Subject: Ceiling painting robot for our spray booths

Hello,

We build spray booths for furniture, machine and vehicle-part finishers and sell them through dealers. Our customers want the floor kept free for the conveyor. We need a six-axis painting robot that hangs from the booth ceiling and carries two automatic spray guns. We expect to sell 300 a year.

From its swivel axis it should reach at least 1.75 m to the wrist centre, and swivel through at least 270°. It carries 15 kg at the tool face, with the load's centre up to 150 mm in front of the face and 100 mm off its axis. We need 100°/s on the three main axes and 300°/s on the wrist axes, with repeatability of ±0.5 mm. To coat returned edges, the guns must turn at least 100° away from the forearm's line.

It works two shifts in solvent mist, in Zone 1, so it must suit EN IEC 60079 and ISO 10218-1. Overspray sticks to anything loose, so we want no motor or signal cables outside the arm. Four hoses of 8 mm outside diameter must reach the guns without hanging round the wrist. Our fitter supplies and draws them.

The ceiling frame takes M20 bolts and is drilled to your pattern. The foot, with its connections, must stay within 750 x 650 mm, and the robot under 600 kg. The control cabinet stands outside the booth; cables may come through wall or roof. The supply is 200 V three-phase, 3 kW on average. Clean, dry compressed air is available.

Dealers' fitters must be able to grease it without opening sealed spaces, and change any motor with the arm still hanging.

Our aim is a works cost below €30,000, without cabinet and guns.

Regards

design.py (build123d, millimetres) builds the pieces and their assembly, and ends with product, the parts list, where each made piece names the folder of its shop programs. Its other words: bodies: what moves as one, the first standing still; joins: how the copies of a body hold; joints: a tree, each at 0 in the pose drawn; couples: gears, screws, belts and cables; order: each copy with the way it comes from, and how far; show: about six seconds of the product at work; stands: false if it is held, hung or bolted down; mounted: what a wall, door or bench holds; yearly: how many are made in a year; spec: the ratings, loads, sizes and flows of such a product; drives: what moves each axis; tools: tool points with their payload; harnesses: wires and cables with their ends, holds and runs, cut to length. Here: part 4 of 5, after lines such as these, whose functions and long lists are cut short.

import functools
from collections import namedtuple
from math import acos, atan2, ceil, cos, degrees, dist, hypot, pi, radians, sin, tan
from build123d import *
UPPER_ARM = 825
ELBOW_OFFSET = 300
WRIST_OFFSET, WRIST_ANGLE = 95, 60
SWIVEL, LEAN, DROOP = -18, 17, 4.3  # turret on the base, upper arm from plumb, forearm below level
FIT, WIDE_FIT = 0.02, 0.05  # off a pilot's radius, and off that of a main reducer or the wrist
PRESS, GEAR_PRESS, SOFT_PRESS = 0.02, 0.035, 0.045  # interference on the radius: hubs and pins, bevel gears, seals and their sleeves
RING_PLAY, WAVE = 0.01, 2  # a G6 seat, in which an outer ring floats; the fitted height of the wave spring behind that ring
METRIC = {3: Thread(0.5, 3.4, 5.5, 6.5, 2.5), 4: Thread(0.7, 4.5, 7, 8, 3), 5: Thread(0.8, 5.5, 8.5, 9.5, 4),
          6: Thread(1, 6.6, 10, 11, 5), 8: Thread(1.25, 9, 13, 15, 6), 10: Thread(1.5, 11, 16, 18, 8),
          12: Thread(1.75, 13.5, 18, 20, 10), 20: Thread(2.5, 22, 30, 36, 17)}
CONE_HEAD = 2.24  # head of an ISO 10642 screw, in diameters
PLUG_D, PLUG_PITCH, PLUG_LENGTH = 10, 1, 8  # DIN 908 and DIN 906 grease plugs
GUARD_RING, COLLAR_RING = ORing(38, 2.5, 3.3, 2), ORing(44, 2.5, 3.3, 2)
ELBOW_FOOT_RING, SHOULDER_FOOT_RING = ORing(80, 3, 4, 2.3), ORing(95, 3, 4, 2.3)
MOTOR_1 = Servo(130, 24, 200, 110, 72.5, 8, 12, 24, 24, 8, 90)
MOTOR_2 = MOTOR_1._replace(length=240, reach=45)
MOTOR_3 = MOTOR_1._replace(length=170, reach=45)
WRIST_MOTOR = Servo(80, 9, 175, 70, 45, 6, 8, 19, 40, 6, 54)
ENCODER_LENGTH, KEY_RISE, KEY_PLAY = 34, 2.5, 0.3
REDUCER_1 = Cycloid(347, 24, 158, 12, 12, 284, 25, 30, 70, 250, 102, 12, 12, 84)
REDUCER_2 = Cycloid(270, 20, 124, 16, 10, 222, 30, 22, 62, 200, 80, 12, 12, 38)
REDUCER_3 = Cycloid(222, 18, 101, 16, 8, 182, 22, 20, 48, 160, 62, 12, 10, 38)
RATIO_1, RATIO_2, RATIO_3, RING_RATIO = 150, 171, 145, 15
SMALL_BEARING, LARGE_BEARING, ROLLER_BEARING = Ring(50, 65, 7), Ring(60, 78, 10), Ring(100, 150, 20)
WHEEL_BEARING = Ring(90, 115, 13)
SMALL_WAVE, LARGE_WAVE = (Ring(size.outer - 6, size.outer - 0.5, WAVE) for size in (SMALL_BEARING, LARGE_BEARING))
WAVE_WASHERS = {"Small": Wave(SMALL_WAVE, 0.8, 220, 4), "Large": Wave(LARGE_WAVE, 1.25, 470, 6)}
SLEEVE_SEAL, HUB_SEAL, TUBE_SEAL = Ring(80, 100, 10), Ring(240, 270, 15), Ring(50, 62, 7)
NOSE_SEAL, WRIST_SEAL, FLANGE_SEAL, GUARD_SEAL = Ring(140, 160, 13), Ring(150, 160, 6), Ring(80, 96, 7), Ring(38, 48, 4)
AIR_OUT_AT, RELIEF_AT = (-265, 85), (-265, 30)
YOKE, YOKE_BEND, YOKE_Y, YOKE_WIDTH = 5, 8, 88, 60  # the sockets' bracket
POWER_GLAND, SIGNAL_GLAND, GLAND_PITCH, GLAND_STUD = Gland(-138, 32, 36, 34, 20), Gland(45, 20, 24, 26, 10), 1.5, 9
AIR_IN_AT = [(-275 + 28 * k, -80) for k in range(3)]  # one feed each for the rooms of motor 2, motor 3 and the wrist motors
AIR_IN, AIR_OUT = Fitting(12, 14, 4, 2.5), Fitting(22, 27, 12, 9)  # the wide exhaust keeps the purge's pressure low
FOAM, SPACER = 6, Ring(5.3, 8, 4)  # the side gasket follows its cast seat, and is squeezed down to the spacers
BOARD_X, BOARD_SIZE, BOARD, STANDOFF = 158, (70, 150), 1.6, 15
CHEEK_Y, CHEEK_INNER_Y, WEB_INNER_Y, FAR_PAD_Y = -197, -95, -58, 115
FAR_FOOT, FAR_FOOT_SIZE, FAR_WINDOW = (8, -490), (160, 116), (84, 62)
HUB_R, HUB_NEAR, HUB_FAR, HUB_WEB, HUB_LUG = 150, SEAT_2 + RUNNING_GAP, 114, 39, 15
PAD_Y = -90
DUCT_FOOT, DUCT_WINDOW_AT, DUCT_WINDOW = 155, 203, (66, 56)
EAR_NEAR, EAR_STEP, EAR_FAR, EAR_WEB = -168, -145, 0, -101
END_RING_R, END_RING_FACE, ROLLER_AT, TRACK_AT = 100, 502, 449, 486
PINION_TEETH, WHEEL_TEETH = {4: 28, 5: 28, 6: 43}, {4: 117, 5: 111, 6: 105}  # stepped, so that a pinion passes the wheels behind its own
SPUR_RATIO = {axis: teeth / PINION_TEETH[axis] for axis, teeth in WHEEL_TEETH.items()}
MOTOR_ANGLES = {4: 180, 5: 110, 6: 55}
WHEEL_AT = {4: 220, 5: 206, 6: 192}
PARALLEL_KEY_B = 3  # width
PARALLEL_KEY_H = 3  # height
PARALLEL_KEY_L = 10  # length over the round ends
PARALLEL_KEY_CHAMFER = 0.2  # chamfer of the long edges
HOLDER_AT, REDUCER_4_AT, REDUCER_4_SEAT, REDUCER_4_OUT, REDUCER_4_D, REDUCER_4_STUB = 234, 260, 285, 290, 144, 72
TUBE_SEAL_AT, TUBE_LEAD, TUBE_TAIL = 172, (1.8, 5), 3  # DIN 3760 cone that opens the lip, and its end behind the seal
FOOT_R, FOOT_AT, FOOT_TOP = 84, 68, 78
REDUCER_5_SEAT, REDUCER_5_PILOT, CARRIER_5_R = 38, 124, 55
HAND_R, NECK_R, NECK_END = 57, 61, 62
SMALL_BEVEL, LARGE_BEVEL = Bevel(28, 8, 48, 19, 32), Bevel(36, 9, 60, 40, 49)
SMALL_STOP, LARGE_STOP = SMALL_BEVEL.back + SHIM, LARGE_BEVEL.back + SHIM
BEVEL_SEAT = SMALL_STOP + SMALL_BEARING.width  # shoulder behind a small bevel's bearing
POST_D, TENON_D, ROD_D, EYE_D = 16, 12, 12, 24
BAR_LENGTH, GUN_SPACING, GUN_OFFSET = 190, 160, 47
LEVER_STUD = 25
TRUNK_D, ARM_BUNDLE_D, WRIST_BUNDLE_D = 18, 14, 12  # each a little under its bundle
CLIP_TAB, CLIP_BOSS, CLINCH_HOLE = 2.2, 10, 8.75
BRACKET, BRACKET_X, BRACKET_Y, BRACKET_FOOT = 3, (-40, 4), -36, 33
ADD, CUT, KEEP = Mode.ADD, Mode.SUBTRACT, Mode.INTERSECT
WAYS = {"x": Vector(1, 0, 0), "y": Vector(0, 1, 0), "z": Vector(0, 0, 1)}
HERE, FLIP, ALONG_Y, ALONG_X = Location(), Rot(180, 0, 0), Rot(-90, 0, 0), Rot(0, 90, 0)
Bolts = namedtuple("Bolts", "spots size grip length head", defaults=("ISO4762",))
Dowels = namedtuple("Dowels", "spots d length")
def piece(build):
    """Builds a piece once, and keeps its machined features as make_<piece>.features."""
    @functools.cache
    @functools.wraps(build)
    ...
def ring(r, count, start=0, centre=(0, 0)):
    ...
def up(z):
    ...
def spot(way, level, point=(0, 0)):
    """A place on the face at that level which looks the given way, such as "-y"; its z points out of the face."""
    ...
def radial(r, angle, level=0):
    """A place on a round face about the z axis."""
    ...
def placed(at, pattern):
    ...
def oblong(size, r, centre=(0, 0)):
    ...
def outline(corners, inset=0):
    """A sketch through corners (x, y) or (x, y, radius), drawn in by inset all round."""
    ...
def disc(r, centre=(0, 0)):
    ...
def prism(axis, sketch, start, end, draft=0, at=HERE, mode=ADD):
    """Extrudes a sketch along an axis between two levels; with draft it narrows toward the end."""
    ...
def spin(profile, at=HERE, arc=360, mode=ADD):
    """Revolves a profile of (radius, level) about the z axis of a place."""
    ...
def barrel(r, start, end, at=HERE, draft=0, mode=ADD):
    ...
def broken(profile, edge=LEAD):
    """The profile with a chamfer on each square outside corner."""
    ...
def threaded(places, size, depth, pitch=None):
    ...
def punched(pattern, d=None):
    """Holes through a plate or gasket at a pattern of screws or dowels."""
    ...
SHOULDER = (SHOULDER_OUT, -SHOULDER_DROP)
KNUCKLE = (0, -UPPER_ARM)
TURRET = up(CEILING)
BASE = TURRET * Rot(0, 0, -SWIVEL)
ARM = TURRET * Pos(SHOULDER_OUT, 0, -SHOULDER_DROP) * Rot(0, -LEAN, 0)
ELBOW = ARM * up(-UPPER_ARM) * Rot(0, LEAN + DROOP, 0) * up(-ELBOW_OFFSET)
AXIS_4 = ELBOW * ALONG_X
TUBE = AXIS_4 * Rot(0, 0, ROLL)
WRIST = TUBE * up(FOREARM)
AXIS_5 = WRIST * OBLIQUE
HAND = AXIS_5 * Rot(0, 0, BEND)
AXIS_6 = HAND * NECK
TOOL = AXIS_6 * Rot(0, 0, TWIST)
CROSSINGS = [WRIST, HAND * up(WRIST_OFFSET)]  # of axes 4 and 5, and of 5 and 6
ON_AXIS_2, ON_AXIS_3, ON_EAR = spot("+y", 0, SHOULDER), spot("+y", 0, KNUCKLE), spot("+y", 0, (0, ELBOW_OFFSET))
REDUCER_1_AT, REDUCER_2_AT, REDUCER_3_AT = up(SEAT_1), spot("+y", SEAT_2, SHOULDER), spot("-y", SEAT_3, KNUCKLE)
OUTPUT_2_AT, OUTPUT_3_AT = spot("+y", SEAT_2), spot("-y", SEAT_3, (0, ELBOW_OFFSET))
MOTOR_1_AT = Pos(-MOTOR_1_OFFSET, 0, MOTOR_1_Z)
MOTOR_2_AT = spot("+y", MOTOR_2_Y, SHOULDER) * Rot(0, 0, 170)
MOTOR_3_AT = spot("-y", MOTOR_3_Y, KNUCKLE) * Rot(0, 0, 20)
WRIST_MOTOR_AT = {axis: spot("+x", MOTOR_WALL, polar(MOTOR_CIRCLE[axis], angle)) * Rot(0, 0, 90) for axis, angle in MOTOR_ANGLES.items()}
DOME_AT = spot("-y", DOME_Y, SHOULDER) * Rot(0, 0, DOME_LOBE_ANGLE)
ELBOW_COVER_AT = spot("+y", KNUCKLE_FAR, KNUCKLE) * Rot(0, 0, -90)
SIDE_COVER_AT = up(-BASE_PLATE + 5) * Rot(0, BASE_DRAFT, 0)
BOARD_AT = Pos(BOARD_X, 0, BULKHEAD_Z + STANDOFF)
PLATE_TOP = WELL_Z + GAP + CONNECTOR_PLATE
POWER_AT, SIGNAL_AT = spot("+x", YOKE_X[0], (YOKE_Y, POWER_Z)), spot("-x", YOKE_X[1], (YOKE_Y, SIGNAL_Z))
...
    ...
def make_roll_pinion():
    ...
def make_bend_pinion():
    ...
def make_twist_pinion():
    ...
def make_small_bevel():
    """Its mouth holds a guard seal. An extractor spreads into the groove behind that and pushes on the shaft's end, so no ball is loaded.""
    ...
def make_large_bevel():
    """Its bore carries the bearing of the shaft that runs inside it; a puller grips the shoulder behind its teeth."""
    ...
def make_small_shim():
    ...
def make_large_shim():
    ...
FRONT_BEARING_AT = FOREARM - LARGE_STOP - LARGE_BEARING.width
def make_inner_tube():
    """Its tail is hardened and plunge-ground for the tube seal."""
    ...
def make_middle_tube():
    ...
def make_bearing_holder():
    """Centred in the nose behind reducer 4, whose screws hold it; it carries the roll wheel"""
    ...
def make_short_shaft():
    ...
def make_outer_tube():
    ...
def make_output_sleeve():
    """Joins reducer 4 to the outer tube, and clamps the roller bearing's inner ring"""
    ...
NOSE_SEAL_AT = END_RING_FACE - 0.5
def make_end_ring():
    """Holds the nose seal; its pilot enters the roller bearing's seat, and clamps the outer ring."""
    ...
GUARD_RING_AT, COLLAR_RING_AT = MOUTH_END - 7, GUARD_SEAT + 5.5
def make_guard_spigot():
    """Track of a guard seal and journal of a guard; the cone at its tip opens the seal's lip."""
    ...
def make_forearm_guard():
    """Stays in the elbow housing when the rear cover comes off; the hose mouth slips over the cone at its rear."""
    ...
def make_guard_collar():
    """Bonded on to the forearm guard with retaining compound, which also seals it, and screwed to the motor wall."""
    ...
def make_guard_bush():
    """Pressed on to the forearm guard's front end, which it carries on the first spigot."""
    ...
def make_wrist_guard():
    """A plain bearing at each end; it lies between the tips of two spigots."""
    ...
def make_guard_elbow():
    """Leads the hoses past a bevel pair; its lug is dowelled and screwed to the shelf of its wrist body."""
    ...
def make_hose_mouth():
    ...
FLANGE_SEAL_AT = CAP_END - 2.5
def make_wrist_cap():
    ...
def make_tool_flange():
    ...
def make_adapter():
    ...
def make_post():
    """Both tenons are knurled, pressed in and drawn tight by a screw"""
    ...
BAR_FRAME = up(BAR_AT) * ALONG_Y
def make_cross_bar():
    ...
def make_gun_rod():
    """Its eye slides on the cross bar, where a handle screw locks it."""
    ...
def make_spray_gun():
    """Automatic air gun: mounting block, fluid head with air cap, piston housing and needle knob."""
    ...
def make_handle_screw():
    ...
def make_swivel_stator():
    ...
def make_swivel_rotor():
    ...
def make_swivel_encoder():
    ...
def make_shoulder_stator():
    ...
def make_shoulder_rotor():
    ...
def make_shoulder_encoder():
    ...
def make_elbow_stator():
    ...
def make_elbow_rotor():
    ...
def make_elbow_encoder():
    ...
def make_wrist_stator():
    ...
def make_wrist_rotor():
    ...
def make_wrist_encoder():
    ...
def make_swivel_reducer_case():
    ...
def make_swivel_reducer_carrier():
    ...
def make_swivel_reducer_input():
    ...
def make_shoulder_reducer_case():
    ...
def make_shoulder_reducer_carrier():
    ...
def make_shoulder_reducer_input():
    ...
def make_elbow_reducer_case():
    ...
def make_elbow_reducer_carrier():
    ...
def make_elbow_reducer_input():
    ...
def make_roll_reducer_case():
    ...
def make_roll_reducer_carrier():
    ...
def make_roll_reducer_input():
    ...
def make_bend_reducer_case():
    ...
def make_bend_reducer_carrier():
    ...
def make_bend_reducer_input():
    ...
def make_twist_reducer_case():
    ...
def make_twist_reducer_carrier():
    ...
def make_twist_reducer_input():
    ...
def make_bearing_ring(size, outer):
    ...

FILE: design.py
@functools.cache
def make_lip_seal(size):
    """The air side lies on z = 0; lip and jacket are drawn as they are before fitting."""
    r, w = size.bore / 2 - 0.3, size.width
    h = size.outer / 2 + SOFT_PRESS - r
    section = [(0.93, 0), (1, 0.1), (1, 0.9), (0.93, 1), (0.72, 1), (0.72, 0.28), (0.38, 0.28), (0.38, 0.95), (0.23, 0.95), (0, 0.72), (0.2, 0.28), (0.2, 0)]
    with BuildPart() as seal:
        spin([(r + a * h, b * w) for a, b in section])
    return seal.part


@functools.cache
def make_o_ring(size):
    with BuildPart() as seal:
        Torus((size.bore + size.cord) / 2, size.cord / 2)
    return seal.part


def make_parallel_key_key():
    with BuildPart() as key:
        with BuildSketch():
            SlotOverall(PARALLEL_KEY_L, PARALLEL_KEY_B)
        extrude(amount=PARALLEL_KEY_H)
        chamfer(key.faces().sort_by(Axis.Z)[0].edges() + key.faces().sort_by(Axis.Z)[-1].edges(), PARALLEL_KEY_CHAMFER)
    return key.part


def hexagon(across):
    return outline(ring(across / 3 ** 0.5, 6))


@functools.cache
def make_screw(head, size, length):
    r, t = size / 2, METRIC[size]
    shank = [(0, -length), (r - 0.5, -length), (r, 0.5 - length), (r, (1 - CONE_HEAD) * r if head == "ISO10642" else 0)]
    top, key, crown = {"ISO4762": (size, t.key, [(t.head / 2, 0), (t.head / 2, 0.9 * size), (t.head / 2 - 0.1 * size, size)]),
                       "ISO7380": (0.55 * size, t.key - 1, [(0.95 * size, 0), (0.92 * size, 0.2 * size), (0.7 * size, 0.43 * size), (0.42 * size, 0.55 * size)]),
                       "ISO10642": (0, t.key - 1, [(CONE_HEAD * r, 0)]), "ISO4026": (0, r, [])}[head]
    with BuildPart() as screw:
        spin([*shank, *crown, (0, top)])
        prism("z", hexagon(key), top, top - 0.45 * size, mode=CUT)
    return screw.part


@piece
def make_clinch_nut():
    with BuildPart() as nut:
        spin([(3, -0.9), (4.35, -0.9), (4.35, 0), (5.5, 0), (5.5, 4), (3, 4)])
    return nut.part


@functools.cache
def make_dowel(d, length):
    with BuildPart() as pin:
        spin(broken([(0, 0), (d / 2, 0), (d / 2, length), (0, length)], 0.6))
    return pin.part


@functools.cache
def make_washer(bore, outer, thickness):
    with BuildPart() as washer:
        spin([(bore / 2, 0), (outer / 2, 0), (outer / 2, thickness), (bore / 2, thickness)])
    return washer.part


@piece
def make_grease_plug():
    with BuildPart() as plug:
        spin(broken([(0, -PLUG_LENGTH), (PLUG_D / 2, -PLUG_LENGTH), (PLUG_D / 2, 0), (7, 0), (7, 3), (0, 3)]))
        prism("z", hexagon(5), 3, -2, mode=CUT)
    return plug.part


@piece
def make_taper_plug():
    with BuildPart() as plug:
        spin(broken([(0, -PLUG_LENGTH), (PLUG_D / 2, -PLUG_LENGTH), (PLUG_D / 2, 0), (0, 0)]))
        prism("z", hexagon(5), 0, -4, mode=CUT)
    return plug.part


@functools.cache
def make_cable_clip(d):
    eye = clip_eye(d).position
    with BuildPart() as clip:
        prism("y", disc(eye.Z - 0.1, (eye.X, eye.Z)), -7.5, 7.5)
        prism("z", outline([(eye.X, -7.5), (7.5, -7.5, 6), (7.5, 7.5, 6), (eye.X, 7.5)]), 0, CLIP_TAB)
        prism("y", disc(d / 2, (eye.X, eye.Z)), -8, 8, mode=CUT)
        Hole(3.2, CLIP_TAB + 1)
    return clip.part


@piece
def make_standoff():
    with BuildPart() as post:
        prism("z", hexagon(5.5), 0, STANDOFF)
        barrel(1.5, 0, -6)
        threaded([up(STANDOFF)], 3, 8)
    return post.part


@piece
def make_power_socket():
    with BuildPart() as housing:
        prism("z", outline(oblong((43, 113), 4)), 0, POWER_BOLTS.grip)
        prism("z", outline(oblong((40, 84), 5)), 0, 27)
        prism("z", outline(oblong((32, 76), 3)), 0, 27, mode=CUT)
        add(make_power_insert(), mode=CUT)
        punched(POWER_BOLTS)
    return housing.part


INSERT_DEPTH = 24


@piece
def make_power_insert():
    with BuildPart() as insert:
        prism("z", outline(oblong((32, 76), 3)), -INSERT_DEPTH, 18)
        prism("z", outline(oblong((36, 80), 4)), 4, 8)
    return insert.part


@piece
def make_signal_socket():
    with BuildPart() as housing:
        prism("z", outline(oblong((32, 32), 3)), 0, SIGNAL_BOLTS.grip)
        barrel(11.5, 0, 24)
        barrel(9.5, 0, 24, mode=CUT)
        add(make_signal_insert(), mode=CUT)
        punched(SIGNAL_BOLTS)
    return housing.part


@piece
def make_signal_insert():
    with BuildPart() as insert:
        barrel(9.5, -INSERT_DEPTH, 14)
        barrel(10.5, 4, 8)
    return insert.part


def supply_cable(at, gland):
    """From a plug up through its gland; it is drawn as far as the mounting face"""
    barrel(gland.cable / 2, at.position.Z, 0, at.inverse() * Pos(gland.x, YOKE_Y))


@piece
def make_power_lead():
    with BuildPart() as hood:
        prism("z", outline(oblong((44, 90), 6)), 17, 78)
        prism("z", outline(oblong((40, 84), 5)), 17, 27, mode=CUT)
        supply_cable(POWER_AT, POWER_GLAND)
    return hood.part


@piece
def make_signal_lead():
    with BuildPart() as shell:
        spin([(11.5, 12), (14, 12), (14, 30), (12.5, 30), (12.5, 59, 3), (0, 59), (0, 24), (11.5, 24)])
        supply_cable(SIGNAL_AT, SIGNAL_GLAND)
    return shell.part


def make_gland(size):
    r, bore = size.thread / 2, size.cable / 2
    with BuildPart() as gland:
        spin([(0, -GLAND_STUD), (r, -GLAND_STUD), (r, size.height, 4), (0, size.height)])
        for start, end in ((0, 5), (size.height - 16, size.height - 5)):  # body and cap nut
            prism("z", hexagon(size.across), start, end)
        barrel(bore, -GLAND_STUD, size.height, mode=CUT)
    return gland.part


def make_air_fitting(size):
    r, tube, bore = size.thread / 2, size.tube / 2, size.bore / 2
    with BuildPart() as fitting:
        prism("z", hexagon(size.across), 0, 6)
        spin([(0, -INSERT_DEPTH), (r - 1.5, -INSERT_DEPTH), (r - 1.5, -8), (r, -8), (r, 20), (0, 20)])
        spin([(0, -INSERT_DEPTH), (tube, -INSERT_DEPTH), (tube, -10), (bore, -10), (bore, 6), (tube, 6), (tube, 20), (0, 20)], mode=CUT)
    return fitting.part


@piece
def make_relief_valve():
    r = AIR_OUT.thread / 2
    with BuildPart() as valve:
        prism("z", hexagon(AIR_OUT.across), 0, 8)
        spin([(0, 6), (r - 3, 6), (r - 3, -8), (r, -8), (r, 8), (r + 2, 8), (r + 2, 30, 2), (0, 30)])
        for angle in range(0, 360, 60):  # outlets
            barrel(3, 1, -4, radial(r + 2, angle, 16), mode=CUT)
    return valve.part


@piece
def make_purge_nozzle():
    with BuildPart() as nozzle:
        prism("z", hexagon(12), 0, 10)
        spin([(0, -6), (2.5, -6), (2.5, 0), (5.5, 0), (5.5, NOZZLE_LENGTH), (0, NOZZLE_LENGTH)])
        barrel(2, 3, NOZZLE_LENGTH, mode=CUT)
        barrel(1.5, -8, 8, up(6) * ALONG_Y, mode=CUT)
    return nozzle.part


def make_buffer(size):
    stud, r = size.stud / 2, size.d / 2
    with BuildPart() as buffer:
        spin([(0, -BUFFER_STUD), (stud, -BUFFER_STUD), (stud, 0), (r, 0), (r, size.height, 2), (0, size.height)])
    return buffer.part


# ================================================================ places of the gears
def pinion_place(axis):
    """A wrist motor's rotor and pinion, turned so that the teeth mesh with their wheel."""
    on_wheel = MOTOR_ANGLES[axis] + 90
    return ELBOW * WRIST_MOTOR_AT[axis] * Rot(0, 0, on_wheel * (1 + SPUR_RATIO[axis]) + 180 / PINION_TEETH[axis])


def driven(gear):
    return Rot(0, 0, 180 / gear.teeth)


# ================================================================ fastenings: name, pattern, its frame, its body
FASTENINGS = {
    "case 1": (CASE_1, TURRET * REDUCER_1_AT, "turret"), "output 1": (OUT_1, BASE * REDUCER_1_AT, "base"),
    "dowel 1": (output_dowel(REDUCER_1), BASE * REDUCER_1_AT, "base"),
    "sleeve": (SLEEVE_BOLTS, BASE, "base"), "plate": (PLATE_BOLTS, BASE, "base"), "power": (POWER_BOLTS, BASE * POWER_AT, "base"),
    "signal": (SIGNAL_BOLTS, BASE * SIGNAL_AT, "base"), "board": (BOARD_BOLTS, BASE, "base"), "earth": (EARTH_BOLT, BASE, "base"),
    "side cover": (SIDE_BOLTS, BASE * SIDE_COVER_AT, "base"), "base clip": (clip_bolt(BASE_CLIP), BASE, "base"),
    "yoke": (YOKE_BOLTS, BASE, "base"), "stop pins": (STOP_SCREWS, BASE, "base"),
    "motor 1": (MOTOR_1_BOLTS, TURRET, "turret"), "lid": (LID_BOLTS, TURRET, "turret"), "bracket": (BRACKET_BOLTS, TURRET, "turret"),
    "turret clip": (clip_bolt(TURRET_CLIP), TURRET, "turret"), "case 2": (CASE_2, TURRET * REDUCER_2_AT, "turret"),
    "motor 2": (MOTOR_2_BOLTS, TURRET, "turret"), "dome": (DOME_BOLTS, TURRET, "turret"),
    "far foot": (FAR_FOOT_BOLTS, TURRET, "turret"), "far dowels": (FAR_FOOT_DOWELS, TURRET, "turret"),
    "far lid": (FAR_LID_BOLTS, TURRET, "turret"), "far clip": (clip_bolt(FAR_DUCT_CLIP), TURRET, "turret"),
    "output 2": (OUT_2, ARM * OUTPUT_2_AT, "upper arm"), "dowel 2": (output_dowel(REDUCER_2), ARM * OUTPUT_2_AT, "upper arm"),
    "hub clip": (clip_bolt(HUB_CLIP), ARM, "upper arm"), "arm clip": (clip_bolt(ARM_CLIP), ARM, "upper arm"),
    "bosses": (BOSS_BOLTS, ARM, "upper arm"), "crush block": (CRUSH_BOLTS, ARM * CRUSH_AT, "upper arm"),
    "case 3": (CASE_3, ARM * REDUCER_3_AT, "upper arm"), "motor 3": (MOTOR_3_BOLTS, ARM, "upper arm"),
    "elbow cover": (ELBOW_COVER_BOLTS, ARM, "upper arm"), "duct": (DUCT_BOLTS, ARM, "upper arm"),
    "duct dowels": (DUCT_DOWELS, ARM, "upper arm"), "duct clip": (clip_bolt(DUCT_CLIP), ARM, "upper arm"),
    "output 3": (OUT_3, ELBOW * OUTPUT_3_AT, "elbow housing"), "dowel 3": (output_dowel(REDUCER_3), ELBOW * OUTPUT_3_AT, "elbow housing"),
    "box clip": (clip_bolt(BOX_CLIP), ELBOW, "elbow housing"), "rear cover": (REAR_BOLTS, ELBOW, "elbow housing"),
    **{f"motor {axis}": (bolts, ELBOW, "elbow housing") for axis, bolts in WRIST_MOTOR_BOLTS.items()},
    "mouth": (MOUTH_BOLTS, ELBOW, "elbow housing"), "collar": (COLLAR_BOLTS, AXIS_4, "elbow housing"), "nose": (NOSE_BOLTS, ELBOW, "elbow housing"),
    "nose dowels": (NOSE_PINS, ELBOW, "elbow housing"), "end ring": (END_RING_BOLTS, AXIS_4, "elbow housing"),
    "case 4": (CASE_4, AXIS_4, "elbow housing"), "output 4": (OUT_4, TUBE, "forearm"), "tube": (TUBE_BOLTS, TUBE, "forearm"),
    "wrist": (WRIST_BOLTS, WRIST, "forearm"), "wrist dowel": (WRIST_DOWEL, WRIST, "forearm"), "carrier 5": (CARRIER_5, AXIS_5, "forearm"),
    "lug 1": (LUG_BOLTS, CROSSINGS[0], "forearm"), "lug dowels 1": (LUG_DOWELS, CROSSINGS[0], "forearm"),
    "lug 2": (LUG_BOLTS, CROSSINGS[1], "hand"), "lug dowels 2": (LUG_DOWELS, CROSSINGS[1], "hand"),
    "foot": (FOOT_BOLTS, HAND, "hand"), "cap": (CAP_BOLTS, AXIS_6, "hand"),
    "output 6": (OUT_6, TOOL, "flange"), "adapter": (TOOL_BOLTS, TOOL, "flange"), "tool dowel": (TOOL_DOWEL, TOOL, "flange"),
    "post": (POST_BOLTS, TOOL, "flange"), "bar": (BAR_BOLTS, TOOL, "flange"), "guns": (GUN_BOLTS, TOOL, "flange"),
    "gear 1": (draw_bolt(MOTOR_1), TURRET * MOTOR_1_AT, "swivel rotor"), "gear 2": (draw_bolt(MOTOR_2), TURRET * MOTOR_2_AT, "shoulder rotor"),
    "gear 3": (draw_bolt(MOTOR_3), ARM * MOTOR_3_AT, "elbow rotor"),
}
WRIST_AXES = {4: "roll", 5: "bend", 6: "twist"}
for axis, name in WRIST_AXES.items():
    FASTENINGS[f"pinion {axis}"] = (Bolts([radial(WRIST_MOTOR.shaft / 2 + KEY_RISE, 0, PINION_SCREW_AT)], 5, 6, 6, "ISO4026"), pinion_place(axis), f"{name} rotor")


def standard(pattern):
    """The piece's name and the standard's for a pattern's screws or dowels; the patch also seals a thread that passes through a wall."""
    if isinstance(pattern, Dowels):
        return f"Dowel {pattern.d}x{pattern.length}", f"ISO2338 {pattern.d}x{pattern.length}"
    kind = {"ISO4762": "Screw", "ISO7380": "Button screw", "ISO10642": "Countersunk screw", "ISO4026": "Set screw"}[pattern.head]
    size, grade = f"M{pattern.size}x{pattern.length}", {"ISO4762": "12.9", "ISO4026": "45H"}.get(pattern.head, "10.9")
    return f"{kind} {size}", f"{pattern.head} {size} class {grade} with locking patch"


def fasteners(name):
    """All copies of one screw or dowel, in their places."""
    for pattern, frame, _ in FASTENINGS.values():
        for at in pattern.spots if standard(pattern)[0] == name else ():
            if isinstance(pattern, Dowels):
                yield frame * at * up(-pattern.length / 2) * make_dowel(pattern.d, pattern.length)
            else:
                yield frame * at * up(pattern.grip) * make_screw(pattern.head, pattern.size, pattern.length)


def copies(name, *numbers):
    return [f"{name}-{n}" for n in numbers]


def one(*names):
    return [f"{name}-1" for name in names]


FASTENED, counts = {}, {}
for key, (pattern, _, _) in FASTENINGS.items():
    name = standard(pattern)[0]
    FASTENED[key] = copies(name, *range(counts.get(name, 0) + 1, counts.get(name, 0) + len(pattern.spots) + 1))
    counts[name] = counts.get(name, 0) + len(pattern.spots)

SMALL_BEARINGS = [AXIS_4 * up(TAIL_BEARING_AT), WRIST * up(-BEVEL_SEAT), AXIS_5 * up(SMALL_STOP), AXIS_5 * up(WRIST_OFFSET - BEVEL_SEAT)]
LARGE_BEARINGS = [AXIS_4 * up(WHEEL_AT[4]), AXIS_4 * up(FRONT_BEARING_AT)]
LARGE_BEVELS = [WRIST * FLIP, AXIS_5 * driven(LARGE_BEVEL)]
SMALL_BEVELS = [WRIST * FLIP, AXIS_5 * driven(SMALL_BEVEL), CROSSINGS[1] * FLIP, AXIS_6 * driven(SMALL_BEVEL)]
SPIGOTS = [WRIST * FLIP, AXIS_5, CROSSINGS[1] * FLIP, AXIS_6, AXIS_6 * up(WRIST_OFFSET) * FLIP]
SMALL_WAVES = [SMALL_BEARINGS[0] * up(SMALL_BEARING.width), SMALL_BEARINGS[3] * up(-WAVE)]
GREASE_PLUGS = [*[ELBOW * at for at in (*PLUGS_4, PLUG_NOSE)], WRIST * PLUG_WRIST]
TAPER_PLUGS = [at * up(-0.5) for at in (BASE * OUTLET_1, TURRET * INLET_1, ELBOW * OUTLET_NOSE, WRIST * OUTLET_WRIST, *[HAND * port for port in PORTS_HAND],
                                        TURRET * INLET_2, ARM * OUTLET_2, ARM * INLET_3, ELBOW * OUTLET_3)]
NOZZLES = [TURRET * NOZZLE_2, ARM * NOZZLE_3, ELBOW * NOZZLE_4]

SPACERS = placed(BASE * SIDE_COVER_AT, SIDE_BOLTS).spots
BAR_END = TOOL * BAR_FRAME * up(BAR_LENGTH / 2)
HANDLES = [*[TOOL * at * up(-POST_D / 2 - LEVER_STUD + FIT) * FLIP for at in ROD_AT], BAR_END * up(1.6) * Rot(0, 0, 75)]

if __name__ == "__main__":
    assembly = Compound(children=[
        BASE * make_base(),  # Base-1
        BASE * SIDE_COVER_AT * make_side_gasket(),  # Side gasket-1
        *[at * make_washer(*SPACER) for at in SPACERS],  # Spacer
        BASE * SIDE_COVER_AT * make_side_cover(),  # Side cover-1
        BASE * make_plate_gasket(),  # Plate gasket-1
        BASE * make_connector_plate(),  # Connector plate-1
        BASE * POWER_AT * make_power_socket(),  # Power socket-1
        BASE * POWER_AT * make_power_insert(),  # Power insert-1
        BASE * SIGNAL_AT * make_signal_socket(),  # Signal socket-1
        BASE * SIGNAL_AT * make_signal_insert(),  # Signal insert-1
        BASE * make_socket_bracket(),  # Socket bracket-1
        BASE * POWER_AT * make_power_lead(),  # Power lead-1
        BASE * SIGNAL_AT * make_signal_lead(),  # Signal lead-1
        BASE * Pos(POWER_GLAND.x, YOKE_Y, PLATE_TOP) * make_gland(POWER_GLAND),  # Power gland-1
        BASE * Pos(SIGNAL_GLAND.x, YOKE_Y, PLATE_TOP) * make_gland(SIGNAL_GLAND),  # Signal gland-1
        *[BASE * Pos(*point, PLATE_TOP) * make_air_fitting(AIR_IN) for point in AIR_IN_AT],  # Air fitting
        BASE * Pos(*AIR_OUT_AT, PLATE_TOP) * make_air_fitting(AIR_OUT),  # Exhaust fitting-1
        BASE * Pos(*RELIEF_AT, PLATE_TOP) * make_relief_valve(),  # Relief valve-1
        *[BASE * at * make_standoff() for at in STANDOFFS],  # Standoff
        BASE * BOARD_AT * make_encoder_board(),  # Encoder board-1
        BASE * make_cable_sleeve(),  # Cable sleeve-1
        BASE * EARTH_BOLT.spots[0] * make_washer(6.4, 11, EARTH_BOLT.grip),  # Earth lock washer-1
        TURRET * make_turret(),  # Turret-1
        *[BASE * at * make_stop_pin() for at in STOP_PINS],  # Stop pin
        TURRET * REDUCER_1_AT * make_swivel_reducer_case(),  # Swivel reducer case-1
        BASE * REDUCER_1_AT * make_swivel_reducer_carrier(),  # Swivel reducer carrier-1
        TURRET * MOTOR_1_AT * make_swivel_reducer_input(),  # Swivel reducer input-1
        TURRET * MOTOR_1_AT * make_swivel_stator(),  # Swivel stator-1
        TURRET * MOTOR_1_AT * make_swivel_rotor(),  # Swivel rotor-1
        TURRET * MOTOR_1_AT * make_swivel_encoder(),  # Swivel encoder-1
        TURRET * REDUCER_1_AT * up(-REDUCER_1.pilot - REDUCER_1.gears - SLEEVE_SEAL.width) * make_lip_seal(SLEEVE_SEAL),  # Sleeve seal-1
        TURRET * make_clip_bracket(),  # Clip bracket-1
        TURRET * TURRET_CLIP.at * up(-BRACKET) * FLIP * make_clinch_nut(),  # Clinch nut-1
        TURRET * make_lid_gasket(),  # Lid gasket-1
        TURRET * make_turret_lid(),  # Turret lid-1
        TURRET * REDUCER_2_AT * make_shoulder_reducer_case(),  # Shoulder reducer case-1
        ARM * OUTPUT_2_AT * make_shoulder_reducer_carrier(),  # Shoulder reducer carrier-1
        TURRET * MOTOR_2_AT * make_shoulder_reducer_input(),  # Shoulder reducer input-1
        TURRET * MOTOR_2_AT * make_shoulder_stator(),  # Shoulder stator-1
        TURRET * MOTOR_2_AT * make_shoulder_rotor(),  # Shoulder rotor-1
        TURRET * MOTOR_2_AT * make_shoulder_encoder(),  # Shoulder encoder-1
        TURRET * DOME_AT * make_dome_gasket(),  # Dome gasket-1
        TURRET * DOME_AT * make_shoulder_dome(),  # Shoulder dome-1
        TURRET * spot("+y", FAR_PAD_Y + SHOULDER_FOOT_RING.gland / 2, FAR_FOOT) * make_o_ring(SHOULDER_FOOT_RING),  # Shoulder O-ring-1
        TURRET * make_shoulder_duct(),  # Shoulder duct-1
        TURRET * make_duct_lid_gasket(),  # Duct lid gasket-1
        TURRET * make_duct_lid(),  # Duct lid-1
        ARM * make_upper_arm(),  # Upper arm-1
        *[at * make_lip_seal(HUB_SEAL) for at in (ARM * spot("-y", HUB_FAR), ELBOW * ON_EAR * up(EAR_NEAR))],  # Hub seal
        *[at * make_wear_sleeve() for at in (TURRET * spot("-y", FAR_TIP, SHOULDER), ARM * spot("+y", DUCT_TIP, KNUCKLE))],  # Wear sleeve
        ARM * spot("+y", HUB_WEB) * make_shoulder_clamp_ring(),  # Shoulder clamp ring-1
        ELBOW * spot("-y", EAR_WEB, (0, ELBOW_OFFSET)) * make_elbow_clamp_ring(),  # Elbow clamp ring-1
        TURRET * SHOULDER_BUFFER.at * make_buffer(SHOULDER_BUFFER),  # Shoulder buffer-1
        ARM * CLOSING_BUFFER.at * make_buffer(CLOSING_BUFFER),  # Elbow buffer-1
        *[ARM * buffer.at * make_buffer(buffer) for buffer in OPENING_BUFFERS],  # Opening buffer
        ARM * CRUSH_AT * make_crush_block(),  # Crush block-1
        ARM * REDUCER_3_AT * make_elbow_reducer_case(),  # Elbow reducer case-1
        ELBOW * OUTPUT_3_AT * make_elbow_reducer_carrier(),  # Elbow reducer carrier-1
        ARM * MOTOR_3_AT * make_elbow_reducer_input(),  # Elbow reducer input-1
        ARM * MOTOR_3_AT * make_elbow_stator(),  # Elbow stator-1
        ARM * MOTOR_3_AT * make_elbow_rotor(),  # Elbow rotor-1
        ARM * MOTOR_3_AT * make_elbow_encoder(),  # Elbow encoder-1
        ARM * ELBOW_COVER_AT * make_elbow_gasket(),  # Elbow gasket-1
        ARM * ELBOW_COVER_AT * make_elbow_cover(),  # Elbow cover-1
        ARM * spot("-y", PAD_Y - ELBOW_FOOT_RING.gland / 2, (0, DUCT_WINDOW_AT - UPPER_ARM)) * make_o_ring(ELBOW_FOOT_RING),  # Elbow O-ring-1
        ARM * make_elbow_duct(),  # Elbow duct-1
        ELBOW * make_elbow_housing(),  # Elbow housing-1
        *[ELBOW * at * make_wrist_stator() for at in WRIST_MOTOR_AT.values()],  # Wrist stator
        *[pinion_place(axis) * make_wrist_rotor() for axis in WRIST_AXES],  # Wrist rotor
        *[ELBOW * at * make_wrist_encoder() for at in WRIST_MOTOR_AT.values()],  # Wrist encoder
        pinion_place(4) * make_roll_pinion(),  # Roll pinion-1
        pinion_place(5) * make_bend_pinion(),  # Bend pinion-1
        pinion_place(6) * make_twist_pinion(),  # Twist pinion-1
        AXIS_4 * make_roll_wheel(),  # Roll wheel-1
        AXIS_4 * make_bend_wheel(),  # Bend wheel-1
        AXIS_4 * make_twist_wheel(),  # Twist wheel-1
        *[AXIS_4 * key_place(axis) * make_parallel_key_key() for axis in WRIST_AXES],  # Wheel key
        AXIS_4 * make_bearing_holder(),  # Bearing holder-1
        AXIS_4 * up(HOLDER_AT) * make_bearing_ring(WHEEL_BEARING, True),  # Wheel bearing outer ring-1
        AXIS_4 * up(HOLDER_AT) * make_bearing_ring(WHEEL_BEARING, False),  # Wheel bearing inner ring-1
        *[at * make_purge_nozzle() for at in NOZZLES],  # Purge nozzle
        ELBOW * make_rear_gasket(),  # Rear gasket-1
        ELBOW * make_rear_cover(),  # Rear cover-1
        ELBOW * make_mouth_gasket(),  # Mouth gasket-1
        AXIS_4 * make_hose_mouth(),  # Hose mouth-1
        AXIS_4 * make_forearm_guard(),  # Forearm guard-1
        AXIS_4 * make_guard_collar(),  # Guard collar-1
        AXIS_4 * make_guard_bush(),  # Guard bush-1
        AXIS_4 * up(GUARD_RING_AT) * make_o_ring(GUARD_RING),  # Guard O-ring-1
        AXIS_4 * up(COLLAR_RING_AT) * make_o_ring(COLLAR_RING),  # Collar O-ring-1
        AXIS_4 * up(TUBE_SEAL_AT) * make_lip_seal(TUBE_SEAL),  # Tube seal-1
        ELBOW * make_nose(),  # Nose-1
        AXIS_4 * make_roll_reducer_case(),  # Roll reducer case-1
        TUBE * make_roll_reducer_carrier(),  # Roll reducer carrier-1
        AXIS_4 * make_roll_reducer_input(),  # Roll reducer input-1
        TUBE * make_output_sleeve(),  # Output sleeve-1
        AXIS_4 * up(ROLLER_AT) * make_bearing_ring(ROLLER_BEARING, True),  # Roller bearing outer ring-1
        AXIS_4 * up(ROLLER_AT) * make_bearing_ring(ROLLER_BEARING, False),  # Roller bearing inner ring-1
        AXIS_4 * make_end_ring(),  # End ring-1
        AXIS_4 * spot("-z", NOSE_SEAL_AT) * make_lip_seal(NOSE_SEAL),  # Nose seal-1
        TUBE * make_outer_tube(),  # Outer tube-1
        AXIS_4 * make_middle_tube(),  # Middle tube-1
        AXIS_4 * make_inner_tube(),  # Inner tube-1
        *[at * make_bearing_ring(SMALL_BEARING, True) for at in SMALL_BEARINGS],  # Small bearing outer ring
        *[at * make_bearing_ring(SMALL_BEARING, False) for at in SMALL_BEARINGS],  # Small bearing inner ring
        *[at * make_bearing_ring(LARGE_BEARING, True) for at in LARGE_BEARINGS],  # Large bearing outer ring
        *[at * make_bearing_ring(LARGE_BEARING, False) for at in LARGE_BEARINGS],  # Large bearing inner ring
        *[at * make_washer(*SMALL_WAVE) for at in SMALL_WAVES],  # Small wave washer
        LARGE_BEARINGS[0] * up(LARGE_BEARING.width) * make_washer(*LARGE_WAVE),  # Large wave washer-1
        *[at * make_large_bevel() for at in LARGE_BEVELS],  # Large bevel
        *[at * make_small_bevel() for at in SMALL_BEVELS],  # Small bevel
        *[at * up(LARGE_BEVEL.back) * make_large_shim() for at in LARGE_BEVELS],  # Large shim
        *[at * up(SMALL_BEVEL.back) * make_small_shim() for at in SMALL_BEVELS],  # Small shim
        WRIST * make_wrist_body(),  # Wrist body-1
        AXIS_5 * spot("-z", FOOT_AT - 3) * make_lip_seal(WRIST_SEAL),  # Wrist seal-1
        HAND * make_bend_reducer_case(),  # Bend reducer case-1
        AXIS_5 * make_bend_reducer_carrier(),  # Bend reducer carrier-1
        AXIS_5 * make_bend_reducer_input(),  # Bend reducer input-1
        AXIS_5 * make_short_shaft(),  # Short shaft-1
        *[at * make_guard_elbow() for at in CROSSINGS],  # Guard elbow
        *[at * make_wrist_guard() for at in (AXIS_5, AXIS_6)],  # Wrist guard
        *[at * make_guard_spigot() for at in SPIGOTS],  # Guard spigot
        *[at * spot("-z", SMALL_BEVEL.front + GUARD_SEAL.width) * make_lip_seal(GUARD_SEAL) for at in SPIGOTS],  # Guard seal
        HAND * make_hand_body(),  # Hand body-1
        AXIS_6 * make_twist_reducer_case(),  # Twist reducer case-1
        TOOL * make_twist_reducer_carrier(),  # Twist reducer carrier-1
        AXIS_6 * make_twist_reducer_input(),  # Twist reducer input-1
        AXIS_6 * make_wrist_cap(),  # Wrist cap-1
        AXIS_6 * spot("-z", FLANGE_SEAL_AT) * make_lip_seal(FLANGE_SEAL),  # Flange seal-1
        TOOL * make_tool_flange(),  # Tool flange-1
        TOOL * make_adapter(),  # Adapter-1
        TOOL * make_post(),  # Post-1
        TOOL * BAR_FRAME * make_cross_bar(),  # Cross bar-1
        *[TOOL * at * make_gun_rod() for at in ROD_AT],  # Gun rod
        *[TOOL * at * make_spray_gun() for at in GUN_AT],  # Spray gun
        BAR_END * make_washer(6.4, 18, 1.6),  # End washer-1
        *[at * make_handle_screw() for at in HANDLES],  # Handle screw
        *[at * make_grease_plug() for at in GREASE_PLUGS],  # Grease plug
        *[at * make_taper_plug() for at in TAPER_PLUGS],  # Taper plug
        *[at * make_cable_clip(TRUNK_D) for at in (BASE * BASE_CLIP.at, TURRET * TURRET_CLIP.at)],  # Trunk clip
        *[at * make_cable_clip(ARM_BUNDLE_D) for at in (TURRET * FAR_DUCT_CLIP.at, ARM * HUB_CLIP.at, ARM * ARM_CLIP.at)],  # Arm clip
        *[at * make_cable_clip(WRIST_BUNDLE_D) for at in (ARM * DUCT_CLIP.at, ELBOW * BOX_CLIP.at)],  # Elbow clip
        *fasteners("Button screw M5x16"),  # Button screw M5x16
        *fasteners("Button screw M8x10"),  # Button screw M8x10
        *fasteners("Countersunk screw M6x25"),  # Countersunk screw M6x25
        *fasteners("Countersunk screw M8x20"),  # Countersunk screw M8x20
        *fasteners("Dowel 6x12"),  # Dowel 6x12
        *fasteners("Dowel 8x16"),  # Dowel 8x16
        *fasteners("Dowel 8x30"),  # Dowel 8x30
        *fasteners("Screw M3x8"),  # Screw M3x8
        *fasteners("Screw M4x10"),  # Screw M4x10
        *fasteners("Screw M4x12"),  # Screw M4x12
        *fasteners("Screw M4x25"),  # Screw M4x25
        *fasteners("Screw M5x12"),  # Screw M5x12
        *fasteners("Screw M5x16"),  # Screw M5x16
        *fasteners("Screw M5x30"),  # Screw M5x30
        *fasteners("Screw M5x50"),  # Screw M5x50
        *fasteners("Screw M6x10"),  # Screw M6x10
        *fasteners("Screw M6x12"),  # Screw M6x12
        *fasteners("Screw M6x16"),  # Screw M6x16
        *fasteners("Screw M6x20"),  # Screw M6x20
        *fasteners("Screw M6x25"),  # Screw M6x25
        *fasteners("Screw M6x30"),  # Screw M6x30
        *fasteners("Screw M6x40"),  # Screw M6x40
        *fasteners("Screw M8x20"),  # Screw M8x20
        *fasteners("Screw M8x25"),  # Screw M8x25
        *fasteners("Screw M8x30"),  # Screw M8x30
        *fasteners("Screw M8x35"),  # Screw M8x35
        *fasteners("Screw M10x40"),  # Screw M10x40
        *fasteners("Screw M12x40"),  # Screw M12x40
        *fasteners("Screw M12x45"),  # Screw M12x45
        *fasteners("Set screw M5x6"),  # Set screw M5x6
        *fasteners("Set screw M6x16"),  # Set screw M6x16
    ])


# ================================================================ the product
def xyz(at):
    return [round(v, 3) for v in at.position]


def way(at, axis="+z"):
    return [round(v, 6) for v in (at * Pos(WAYS[axis[1]] * int(axis[0] + "1"))).position - at.position]


def made(material, finish, *names):
    return {name: {"folder": name.lower().replace(" ", "_"), "material": material, "finish": finish} for name in names}


def bought(name, material, finish, grams, make=None, male=None):
    """A bought piece, with the tapped holes of its model and a stud (d, pitch, length)."""
    threads = [{"male": True, "d": male[0], "pitch": male[1], "from": [0, 0, 0], "to": [0, 0, -male[2]]}] if male else []
    if make and make():
        threads += [{"male": False, "d": f.d, "pitch": f.detail[0], "from": xyz(f.at), "to": xyz(f.at * up(-f.depth))} for f in make.features if f.kind == "tap"]
    return {"bought": name, "material": material, "finish": finish, "grams": grams, **({"threads": threads} if threads else {})}


def servo(name, rating, grams, shaft=None):
    """A lip seal in its flange keeps the gear room's grease from its brake and encoder"""
    unit = f"AC servo motor 200 V {rating} r/min, with 24 V spring brake, absolute encoder and shaft oil seal"
    return {f"{name} stator": bought(unit, "steel", "black paint", grams[0]), f"{name} rotor": bought(unit, "steel", "bright steel", grams[1], shaft),
            f"{name} encoder": bought(unit, "aluminium", "dark red plastic", grams[2])}


def reducer(name, unit, grams, case=None, carrier=None, finish="blackened steel"):
    return {f"{name} reducer case": bought(unit, "alloy steel", finish, grams[0], case),
            f"{name} reducer carrier": bought(unit, "alloy steel", "bright steel", grams[1], carrier),
            f"{name} reducer input": bought(unit, "alloy steel", "bright steel", grams[2])}


def bearing(name, kind, size, grams):
    unit = f"{kind} {size.bore} x {size.outer} x {size.width}"
    return {f"{name} bearing {side} ring": bought(unit, "bearing steel", "ground steel", grams / 2) for side in ("outer", "inner")}


def seal(size, grams, form=""):
    return bought(f"rotary shaft seal {size.bore} x {size.outer} x {size.width}, FKM{form}", "rubber FKM", "black rubber", grams)


def motor_parts(name, number=1):
    return [f"{name} {part}-{number}" for part in ("stator", "rotor", "encoder")]


def reducer_parts(name):
    return [f"{name} reducer {part}-1" for part in ("case", "carrier", "input")]


def rings(name, number):
    return [f"{name} bearing {side} ring-{number}" for side in ("outer", "inner")]


GREY, GREEN, RED, OLIVE = "#9a9db4 paint", "#76c400 paint", "#c40000 paint", "#77740c paint"
PIECES = {
    **made("cast iron", GREY, "Base"), **made("ductile iron", GREY, "Turret"),
    # The foundry delivers the A356 castings solution-treated and aged, T6.
    **made("aluminium A356", GREY, "Shoulder dome", "Shoulder duct", "Upper arm", "Elbow cover", "Elbow duct", "Elbow housing", "Rear cover", "Nose"),
    **made("aluminium A356", GREEN, "Wrist body"), **made("aluminium A356", RED, "Hand body"),
    **made("aluminium 5052-H32", GREY, "Side cover", "Connector plate", "Turret lid", "Duct lid"),
    **made("rubber EPDM", "black rubber", "Plate gasket", "Lid gasket", "Dome gasket", "Duct lid gasket", "Elbow gasket", "Rear gasket", "Mouth gasket"),
    **made("foam", "black rubber", "Side gasket"),  # closed-cell EPDM
    **made("wear steel 450 HB", "blackened steel", "Shoulder clamp ring", "Elbow clamp ring"), **made("spring steel", "bright steel", "Large shim", "Small shim"),
    **made("mild steel S235", "zinc steel", "Clip bracket"), **made("FR4", "green", "Encoder board"),
    **made("steel C45", "blackened steel", "Cable sleeve", "Bearing holder"), **made("ductile iron", GREEN, "Outer tube"),
    **made("alloy steel 42CrMo4", "bright steel", "Middle tube", "Inner tube", "Short shaft"), **made("structural steel S355", "blackened steel", "Stop pin"),
    **made("aluminium 1050-H14", GREY, "Crush block"), **made("aluminium 5052-H32", "aluminium", "Socket bracket"),
    **made("alloy steel 42CrMo4", "ground steel", "Wear sleeve"),
    **made("case-hardening steel 16MnCr5", "bright steel", "Roll pinion", "Bend pinion", "Twist pinion", "Roll wheel", "Bend wheel", "Twist wheel",
           "Large bevel", "Small bevel"),
    **made("aluminium 7075-T6", "aluminium", "Output sleeve"), **made("aluminium 6061-T6", GREY, "End ring"),
    **made("aluminium 6061-T6", RED, "Wrist cap"), **made("aluminium 6061-T6", "#7270d4 paint", "Adapter"),
    **made("stainless steel 303", "#c8690f paint", "Tool flange"), **made("stainless steel 303", OLIVE, "Post", "Cross bar", "Gun rod"),
    **made("stainless steel 304", "stainless steel", "Forearm guard"), **made("phosphor bronze", "bronze", "Guard elbow"),
    **made("acetal (POM)", "white plastic", "Wrist guard", "Guard bush"), **made("stainless steel 420", "ground steel", "Guard spigot"),
    **made("aluminium 6061-T6", "aluminium", "Hose mouth", "Guard collar"),
    **servo("Swivel", "2 kW 9.55 N m, to 4000", (7800, 2400, 400), make_swivel_rotor),
    **servo("Shoulder", "3 kW 14.3 N m, to 4000", (10500, 3300, 400), make_shoulder_rotor),
    **servo("Elbow", "1.5 kW 7.16 N m, to 4000", (6200, 1800, 400), make_elbow_rotor),
    **servo("Wrist", "1 kW 3.18 N m, to 6000", (2200, 800, 150)),
    **reducer("Swivel", f"hollow two-stage cycloidal reducer with main bearings, 1960 N m, {RATIO_1} to 1", (19000, 27000, 150), carrier=make_swivel_reducer_carrier),
    **reducer("Shoulder", f"two-stage cycloidal reducer with main bearings, 2250 N m, {RATIO_2} to 1", (7500, 21000, 200), carrier=make_shoulder_reducer_carrier),
    **reducer("Elbow", f"two-stage cycloidal reducer with main bearings, 1225 N m, {RATIO_3} to 1", (4300, 9400, 200), carrier=make_elbow_reducer_carrier),
    **reducer("Roll", f"ring cycloidal reducer, bore 65, 160 N m, {RING_RATIO} to 1", (950, 1150, 500)),
    **reducer("Bend", f"ring cycloidal reducer with crossed roller bearing, bore 54, 130 N m, {RING_RATIO} to 1", (1000, 1200, 450), case=make_bend_reducer_case),
    **reducer("Twist", f"ring cycloidal reducer with crossed roller bearing, bore 44, 50 N m, {RING_RATIO} to 1", (680, 480, 250),
              carrier=make_twist_reducer_carrier, finish=RED),
    **bearing("Roller", "crossed roller bearing", ROLLER_BEARING, 1450), **bearing("Wheel", "thin section four-point bearing, C3,", WHEEL_BEARING, 280),
    **bearing("Large", "thin section bearing, sealed 2RS, C3,", LARGE_BEARING, 103), **bearing("Small", "thin section bearing, sealed 2RS, C3,", SMALL_BEARING, 51),
    "Sleeve seal": seal(SLEEVE_SEAL, 60), "Hub seal": seal(HUB_SEAL, 380, ", with dust lip, greased between the lips"),
    "Tube seal": seal(TUBE_SEAL, 22), "Guard seal": seal(GUARD_SEAL, 5),
    **{f"{name} wave washer": bought(f"wave spring washer for a ball bearing, {size.outer} x {size.bore} x {strip}, 4 waves, 4.5 high, {force} N at {size.width}",
                                     "spring steel", "blackened steel", grams) for name, (size, strip, force, grams) in WAVE_WASHERS.items()},
    "Nose seal": seal(NOSE_SEAL, 130), "Wrist seal": seal(WRIST_SEAL, 30), "Flange seal": seal(FLANGE_SEAL, 32),
    "Spray gun": bought("automatic air spray gun, 1.2 mm nozzle", "aluminium", "#d06f10 paint", 460, make_spray_gun),
    "Handle screw": bought("adjustable clamping lever M6 x 25, lever 45 mm, zinc", "zinc", "grey paint", 39, male=(6, 1, LEVER_STUD)),
    "Grease plug": bought("screw plug DIN908 M10x1, steel, with seal", "mild steel S235", "zinc steel", 7, male=(PLUG_D, PLUG_PITCH, PLUG_LENGTH)),
    "Taper plug": bought("taper screw plug DIN906 M10x1, steel, precoated with sealant", "mild steel S235", "zinc steel", 3, male=(PLUG_D, PLUG_PITCH, PLUG_LENGTH)),
    **{f"{name} O-ring": {"bought": f"ORING {size.bore}x{size.cord}", "material": "rubber FKM"}
       for name, size in (("Guard", GUARD_RING), ("Collar", COLLAR_RING), ("Shoulder", SHOULDER_FOOT_RING), ("Elbow", ELBOW_FOOT_RING))},
    **{f"{name} buffer": bought(f"polyurethane stop {size.d} x {size.height}, 92 Shore A, with M{size.stud} stud", "TPU", "black rubber", grams,
                                male=(size.stud, METRIC[size.stud].pitch, BUFFER_STUD))
       for name, size, grams in (("Shoulder", SHOULDER_BUFFER, 350), ("Elbow", CLOSING_BUFFER, 85), ("Opening", OPENING_BUFFERS[0], 40))},
    "Wheel key": bought(f"parallel key DIN6885 A {PARALLEL_KEY_B} x {PARALLEL_KEY_H} x {PARALLEL_KEY_L}, steel C45", "steel C45", "bright steel", 0.66),
    "Spacer": bought(f"spacer for M5, {SPACER.bore} x {SPACER.outer} x {SPACER.width}", "brass", "nickel", 1),
    "Relief valve": bought(f"enclosure relief valve M{AIR_OUT.thread}x1, opens at 100 mbar, thread precoated with sealant", "brass", "nickel", 90,
                           male=(AIR_OUT.thread, 1, 8)),
    "Standoff": bought("male-female hexagon standoff M3 x 15 + 6", "brass", "brass", 3, make_standoff, (3, 0.5, 6)),
    **{name: bought(f"push-in bulkhead fitting M{size.thread}x1 for {size.tube} mm tube, thread precoated with sealant", "brass", "nickel", grams,
                    male=(size.thread, 1, 8)) for name, size, grams in (("Air fitting", AIR_IN, 30), ("Exhaust fitting", AIR_OUT, 75))},
    "Purge nozzle": bought(f"air diffuser for {AIR_IN.tube} mm tube, M5 stud", "brass", "nickel", 14, male=(5, 0.8, 6)),
    "Power socket": bought("heavy-duty panel connector 16 B with flange gasket, 40 pins and PE, 500 V 16 A", "aluminium", "grey paint", 120),
    "Power insert": bought("heavy-duty panel connector 16 B with flange gasket, 40 pins and PE, 500 V 16 A", "PC", "grey plastic", 90),
    "Signal socket": bought("M23 panel connector with flange seal, 17 pins", "brass", "nickel", 45),
    "Signal insert": bought("M23 panel connector with flange seal, 17 pins", "PA6", "black plastic", 14),
    "Power lead": bought(f"ready-made motor cable, {POWER_GLAND.cable} mm, with latching 16 B side-entry hood", "aluminium", "grey paint", 330),
    "Signal lead": bought(f"ready-made encoder cable, {SIGNAL_GLAND.cable} mm, with angled M23 plug", "brass", "nickel", 130),
    **{f"{name} gland": bought(f"Ex e cable gland M{size.thread} x {GLAND_PITCH} with O-ring, for {size.cable} mm cable, IP68", "brass", "nickel", grams,
                               male=(size.thread, GLAND_PITCH, GLAND_STUD)) for name, size, grams in (("Power", POWER_GLAND, 105), ("Signal", SIGNAL_GLAND, 42))},
    **{f"{name} clip": bought(f"cushioned loop clamp {d} mm for M6", "steel", "zinc steel", 16)
       for name, d in (("Trunk", TRUNK_D), ("Arm", ARM_BUNDLE_D), ("Elbow", WRIST_BUNDLE_D))},
    "Earth lock washer": bought("serrated lock washer DIN 6798 A 6.4", "spring steel", "zinc steel", 1),
    "End washer": bought("large washer ISO 7093 M6", "stainless steel 304", "stainless steel", 3),
    **{name: {"bought": norm} for name, norm in (standard(pattern) for pattern, _, _ in FASTENINGS.values())},
    "Clinch nut": {"bought": "CLINCH M6"},
}

BODIES = {
    "base": one("Base"),
    "turret": one("Turret", "Swivel reducer case", "Swivel stator", "Swivel encoder", "Sleeve seal", "Clip bracket", "Clinch nut", "Lid gasket",
                  "Turret lid", "Shoulder reducer case", "Shoulder stator", "Shoulder encoder", "Dome gasket", "Shoulder dome", "Shoulder O-ring",
                  "Shoulder duct", "Wear sleeve", "Duct lid gasket", "Duct lid", "Shoulder buffer", "Arm clip", "Purge nozzle")
    + ["Trunk clip-2", *copies("Taper plug", 2, 7)],
    "upper arm": one("Upper arm", "Shoulder reducer carrier", "Shoulder clamp ring", "Hub seal", "Elbow buffer", "Crush block", "Elbow reducer case",
                     "Elbow stator", "Elbow encoder", "Elbow gasket", "Elbow cover", "Elbow O-ring", "Elbow duct", "Elbow clip")
    + ["Wear sleeve-2", "Purge nozzle-2", *copies("Arm clip", 2, 3), *copies("Taper plug", 8, 9), *copies("Opening buffer", 1, 2)],
    "elbow housing": one("Elbow housing", "Elbow reducer carrier", "Elbow clamp ring", "Rear gasket", "Rear cover", "Hose mouth", "Forearm guard", "Tube seal",
                         "Nose", "Roll reducer case", "Roller bearing outer ring", "End ring", "Nose seal", "Bearing holder", "Wheel bearing outer ring",
                         "Mouth gasket", "Guard collar", "Guard bush", "Guard O-ring", "Collar O-ring")
    + ["Hub seal-2", "Elbow clip-2", "Purge nozzle-3", *copies("Wrist stator", 1, 2, 3), *copies("Wrist encoder", 1, 2, 3),
       *copies("Grease plug", 1, 2, 3), *copies("Taper plug", 3, 10)],
    "forearm": one("Outer tube", "Output sleeve", "Roll reducer carrier", "Roller bearing inner ring", "Wrist body", "Wrist seal", "Bend reducer carrier",
                   "Guard elbow", "Wrist guard")
    + ["Large bearing outer ring-2", "Grease plug-4", "Taper plug-4", *copies("Guard spigot", 1, 2)],

    "hand": one("Hand body", "Bend reducer case", "Twist reducer case", "Wrist cap", "Flange seal")
    + ["Guard elbow-2", "Wrist guard-2", *copies("Guard spigot", 3, 4), *copies("Taper plug", 5, 6)],
    "flange": one("Tool flange", "Twist reducer carrier", "Adapter", "Post", "Cross bar", "End washer")
    + ["Guard spigot-5", *copies("Gun rod", 1, 2), *copies("Spray gun", 1, 2), *copies("Handle screw", 1, 2, 3)],
    **{f"{name.lower()} rotor": one(f"{name} rotor", f"{name} reducer input") for name in ("Swivel", "Shoulder", "Elbow")},
    **{f"{name} rotor": [f"Wrist rotor-{axis - 3}", f"{name.title()} pinion-1"] for axis, name in WRIST_AXES.items()},
    "roll input": one("Roll reducer input", "Roll wheel", "Wheel key", "Large bearing outer ring", "Large wave washer", "Wheel bearing inner ring"),
    "middle tube": one("Middle tube", "Bend wheel", "Large bevel", "Large shim", "Small wave washer")
    + ["Wheel key-2", *copies("Small bearing outer ring", 1, 2), *copies("Large bearing inner ring", 1, 2)],
    "inner tube": one("Inner tube", "Twist wheel", "Small bevel", "Small shim", "Guard seal") + ["Wheel key-3", *copies("Small bearing inner ring", 1, 2)],
    "bend input": ["Bend reducer input-1", "Large bevel-2", "Large shim-2", "Small wave washer-2", *copies("Small bearing outer ring", 3, 4)],
    "short shaft": one("Short shaft") + copies("Small bevel", 2, 3) + copies("Small shim", 2, 3) + copies("Guard seal", 2, 3)
    + copies("Small bearing inner ring", 3, 4),
    "twist input": ["Twist reducer input-1", "Small bevel-4", "Small shim-4", *copies("Guard seal", 4, 5)],
}
for key, (_, _, body) in FASTENINGS.items():
    BODIES[body] += FASTENED[key]

# The thin section bearings' inner rings slide on h5 journals, and a gear's hub holds each against its shoulder.
# One outer ring of each shaft is pressed on to a shoulder next to its bevel, and locates it. The other floats in its seat, where a
# wave washer takes up shims, tolerances and heat, and keeps the first on its shoulder when the arm's moves fling the shaft forward.
# Locating dowels (m6 in H7) are drawn at their nominal sizes
# The metal faces round each gear room get liquid sealant, and the rooms are greased through their plugs after assembly
DOWEL_HOLDERS = {"dowel 1": "Swivel reducer carrier", "dowel 2": "Shoulder reducer carrier", "dowel 3": "Elbow reducer carrier", "lug dowels 1": "Wrist body",
                 "lug dowels 2": "Hand body", "far dowels": "Turret", "duct dowels": "Upper arm", "nose dowels": "Elbow housing",
                 "wrist dowel": "Outer tube", "tool dowel": "Tool flange"}
PRESSED = [
    ("Sleeve seal-1", "Turret-1"), ("Hub seal-1", "Upper arm-1"), ("Hub seal-2", "Elbow housing-1"), ("Tube seal-1", "Elbow housing-1"),
    ("Nose seal-1", "End ring-1"), ("Wrist seal-1", "Wrist body-1"), ("Flange seal-1", "Wrist cap-1"),
    *[(f"Guard seal-{n}", f"Small bevel-{n}") for n in (1, 2, 3, 4)], ("Guard seal-5", "Twist reducer input-1"),
    *[(f"Guard spigot-{n}", f"Guard elbow-{ceil(n / 2)}") for n in (1, 2, 3, 4)], ("Guard spigot-5", "Tool flange-1"),
    ("Large bevel-1", "Middle tube-1"), ("Large bevel-2", "Bend reducer input-1"), ("Small bevel-1", "Inner tube-1"),
    ("Small bevel-2", "Short shaft-1"), ("Small bevel-3", "Short shaft-1"), ("Small bevel-4", "Twist reducer input-1"),
    ("Small bearing outer ring-2", "Large bevel-1"), ("Small bearing outer ring-3", "Large bevel-2"), ("Large bearing outer ring-2", "Outer tube-1"),
    ("Wheel bearing outer ring-1", "Bearing holder-1"), ("Roll wheel-1", "Roll reducer input-1"), ("Bend wheel-1", "Middle tube-1"),
    ("Twist wheel-1", "Inner tube-1"), ("Wear sleeve-1", "Shoulder duct-1"), ("Wear sleeve-2", "Elbow duct-1"),
    ("Guard bush-1", "Forearm guard-1"), ("Clinch nut-1", "Clip bracket-1"),
    ("Post-1", "Adapter-1"), ("Post-1", "Cross bar-1"),
    *[(dowel, f"{holder}-1") for key, holder in DOWEL_HOLDERS.items() for dowel in FASTENED[key]],
]


def hinge(name, on, moves, at, travel=None):
    return {"name": name, "type": "hinge", "on": on, "moves": moves, "at": xyz(at), "axis": way(at), **({"range": travel} if travel else {})}


def shaft(name, on, at):
    return hinge(name, on, name, at)


ELBOW_OPEN = LEAN + DROOP  # from square
JOINTS = [
    hinge("swivel", "base", "turret", TURRET * REDUCER_1_AT, [-150 - SWIVEL, 150 - SWIVEL]),
    hinge("shoulder", "turret", "upper arm", ARM * spot("-y", 0), [-65 - LEAN, 130 - LEAN]),
    hinge("elbow", "upper arm", "elbow housing", ARM * REDUCER_3_AT * FLIP, [-80 - ELBOW_OPEN, 103 - ELBOW_OPEN]),
    hinge("roll", "elbow housing", "forearm", AXIS_4 * up(ROLLER_AT), [-720, 720]),
    hinge("bend", "forearm", "hand", AXIS_5 * up(FOOT_AT), [-720, 720]),
    hinge("twist", "hand", "flange", AXIS_6 * up(NECK_END), [-720, 720]),
    shaft("swivel rotor", "turret", TURRET * MOTOR_1_AT), shaft("shoulder rotor", "turret", TURRET * MOTOR_2_AT),
    shaft("elbow rotor", "upper arm", ARM * MOTOR_3_AT),
    *[shaft(f"{name} rotor", "elbow housing", ELBOW * WRIST_MOTOR_AT[axis]) for axis, name in WRIST_AXES.items()],
    shaft("roll input", "elbow housing", AXIS_4 * up(REDUCER_4_AT)),
    shaft("middle tube", "forearm", AXIS_4 * up(FRONT_BEARING_AT)), shaft("inner tube", "forearm", WRIST * up(-BEVEL_SEAT)),
    shaft("bend input", "forearm", AXIS_5 * up(REDUCER_5_SEAT)), shaft("short shaft", "forearm", AXIS_5 * up(BEVEL_SEAT)),
    shaft("twist input", "hand", AXIS_6 * up(NECK_END)),
]


def couple(follows, drive, ratio, follower, driver, **more):
    return {"follows": follows, "drive": drive, "ratio": ratio, "between": [follower, driver], **more}


# The wrist is a differential: motors 5 and 6 also turn with roll, and motor 6 with bend. Each couple has its main term only
COUPLES = [
    *[couple(f"{name.lower()} rotor", name.lower(), -ratio, f"{name} reducer input-1", f"{name} reducer carrier-1", unit=True)
      for name, ratio in (("Swivel", RATIO_1), ("Shoulder", RATIO_2), ("Elbow", RATIO_3))],
    couple("roll input", "roll", -RING_RATIO, "Roll reducer input-1", "Roll reducer carrier-1", unit=True),
    couple("roll rotor", "roll input", -SPUR_RATIO[4], "Roll pinion-1", "Roll wheel-1"),
    couple("bend input", "bend", RING_RATIO, "Bend reducer input-1", "Bend reducer case-1", unit=True),
    couple("middle tube", "bend input", 1, "Large bevel-1", "Large bevel-2"),
    couple("bend rotor", "middle tube", -SPUR_RATIO[5], "Bend pinion-1", "Bend wheel-1"),
    couple("twist input", "twist", -RING_RATIO, "Twist reducer input-1", "Twist reducer carrier-1", unit=True),
    couple("short shaft", "twist input", 1, "Small bevel-3", "Small bevel-4"),
    couple("inner tube", "short shaft", 1, "Small bevel-1", "Small bevel-2"),
    couple("twist rotor", "inner tube", -SPUR_RATIO[6], "Twist pinion-1", "Twist wheel-1"),
]


def drive(joint, motor, rated, peak, speed, **more):
    return {"joint": joint, "by": motor[:2], "rated": rated, "peak": peak, "speed": speed, "brake": True, **more}


# Motor torque x ratio x efficiency (0.8, in the wrist 0.7), or the reducer's rating where that is less.
# Motor 6 turns with roll as well as with bend
DRIVES = [
    drive("swivel", motor_parts("Swivel"), 1140, 3400, 120), drive("shoulder", motor_parts("Shoulder"), 1950, 5600, 120),
    drive("elbow", motor_parts("Elbow"), 830, 2490, 125), drive("roll", motor_parts("Wrist", 1), 130, 390, 360),
    drive("bend", motor_parts("Wrist", 2), 120, 320, 360, **{"with": "roll"}), drive("twist", motor_parts("Wrist", 3), 50, 125, 360, **{"with": "bend"}),
]


# ---------------------------------------------------------------- order of assembly
def put(names, frame, side, travel):
    return {"put": [names] if isinstance(names, str) else names, "from": way(frame, side), "travel": travel}


def lead_in(name, frame, *moves):
    """Puts a copy by several straight moves, given from its place outward."""
    return {"put": [name], "path": [xyz(Rot(*frame.orientation) * Pos(*move)) for move in moves]}


def fasten(key, travel=0):
    pattern, frame, _ = FASTENINGS[key]
    return put(FASTENED[key], frame * pattern.spots[0], "+z", travel or pattern.length + 5)


def fasten_each(key, travel=0):
    pattern, frame, _ = FASTENINGS[key]
    return [put(name, frame * at, "+z", travel or pattern.length + 5) for name, at in zip(FASTENED[key], pattern.spots)]


def group(name, first, *steps):
    return {"group": name, "steps": [{"put": [first] if isinstance(first, str) else first}, *steps]}
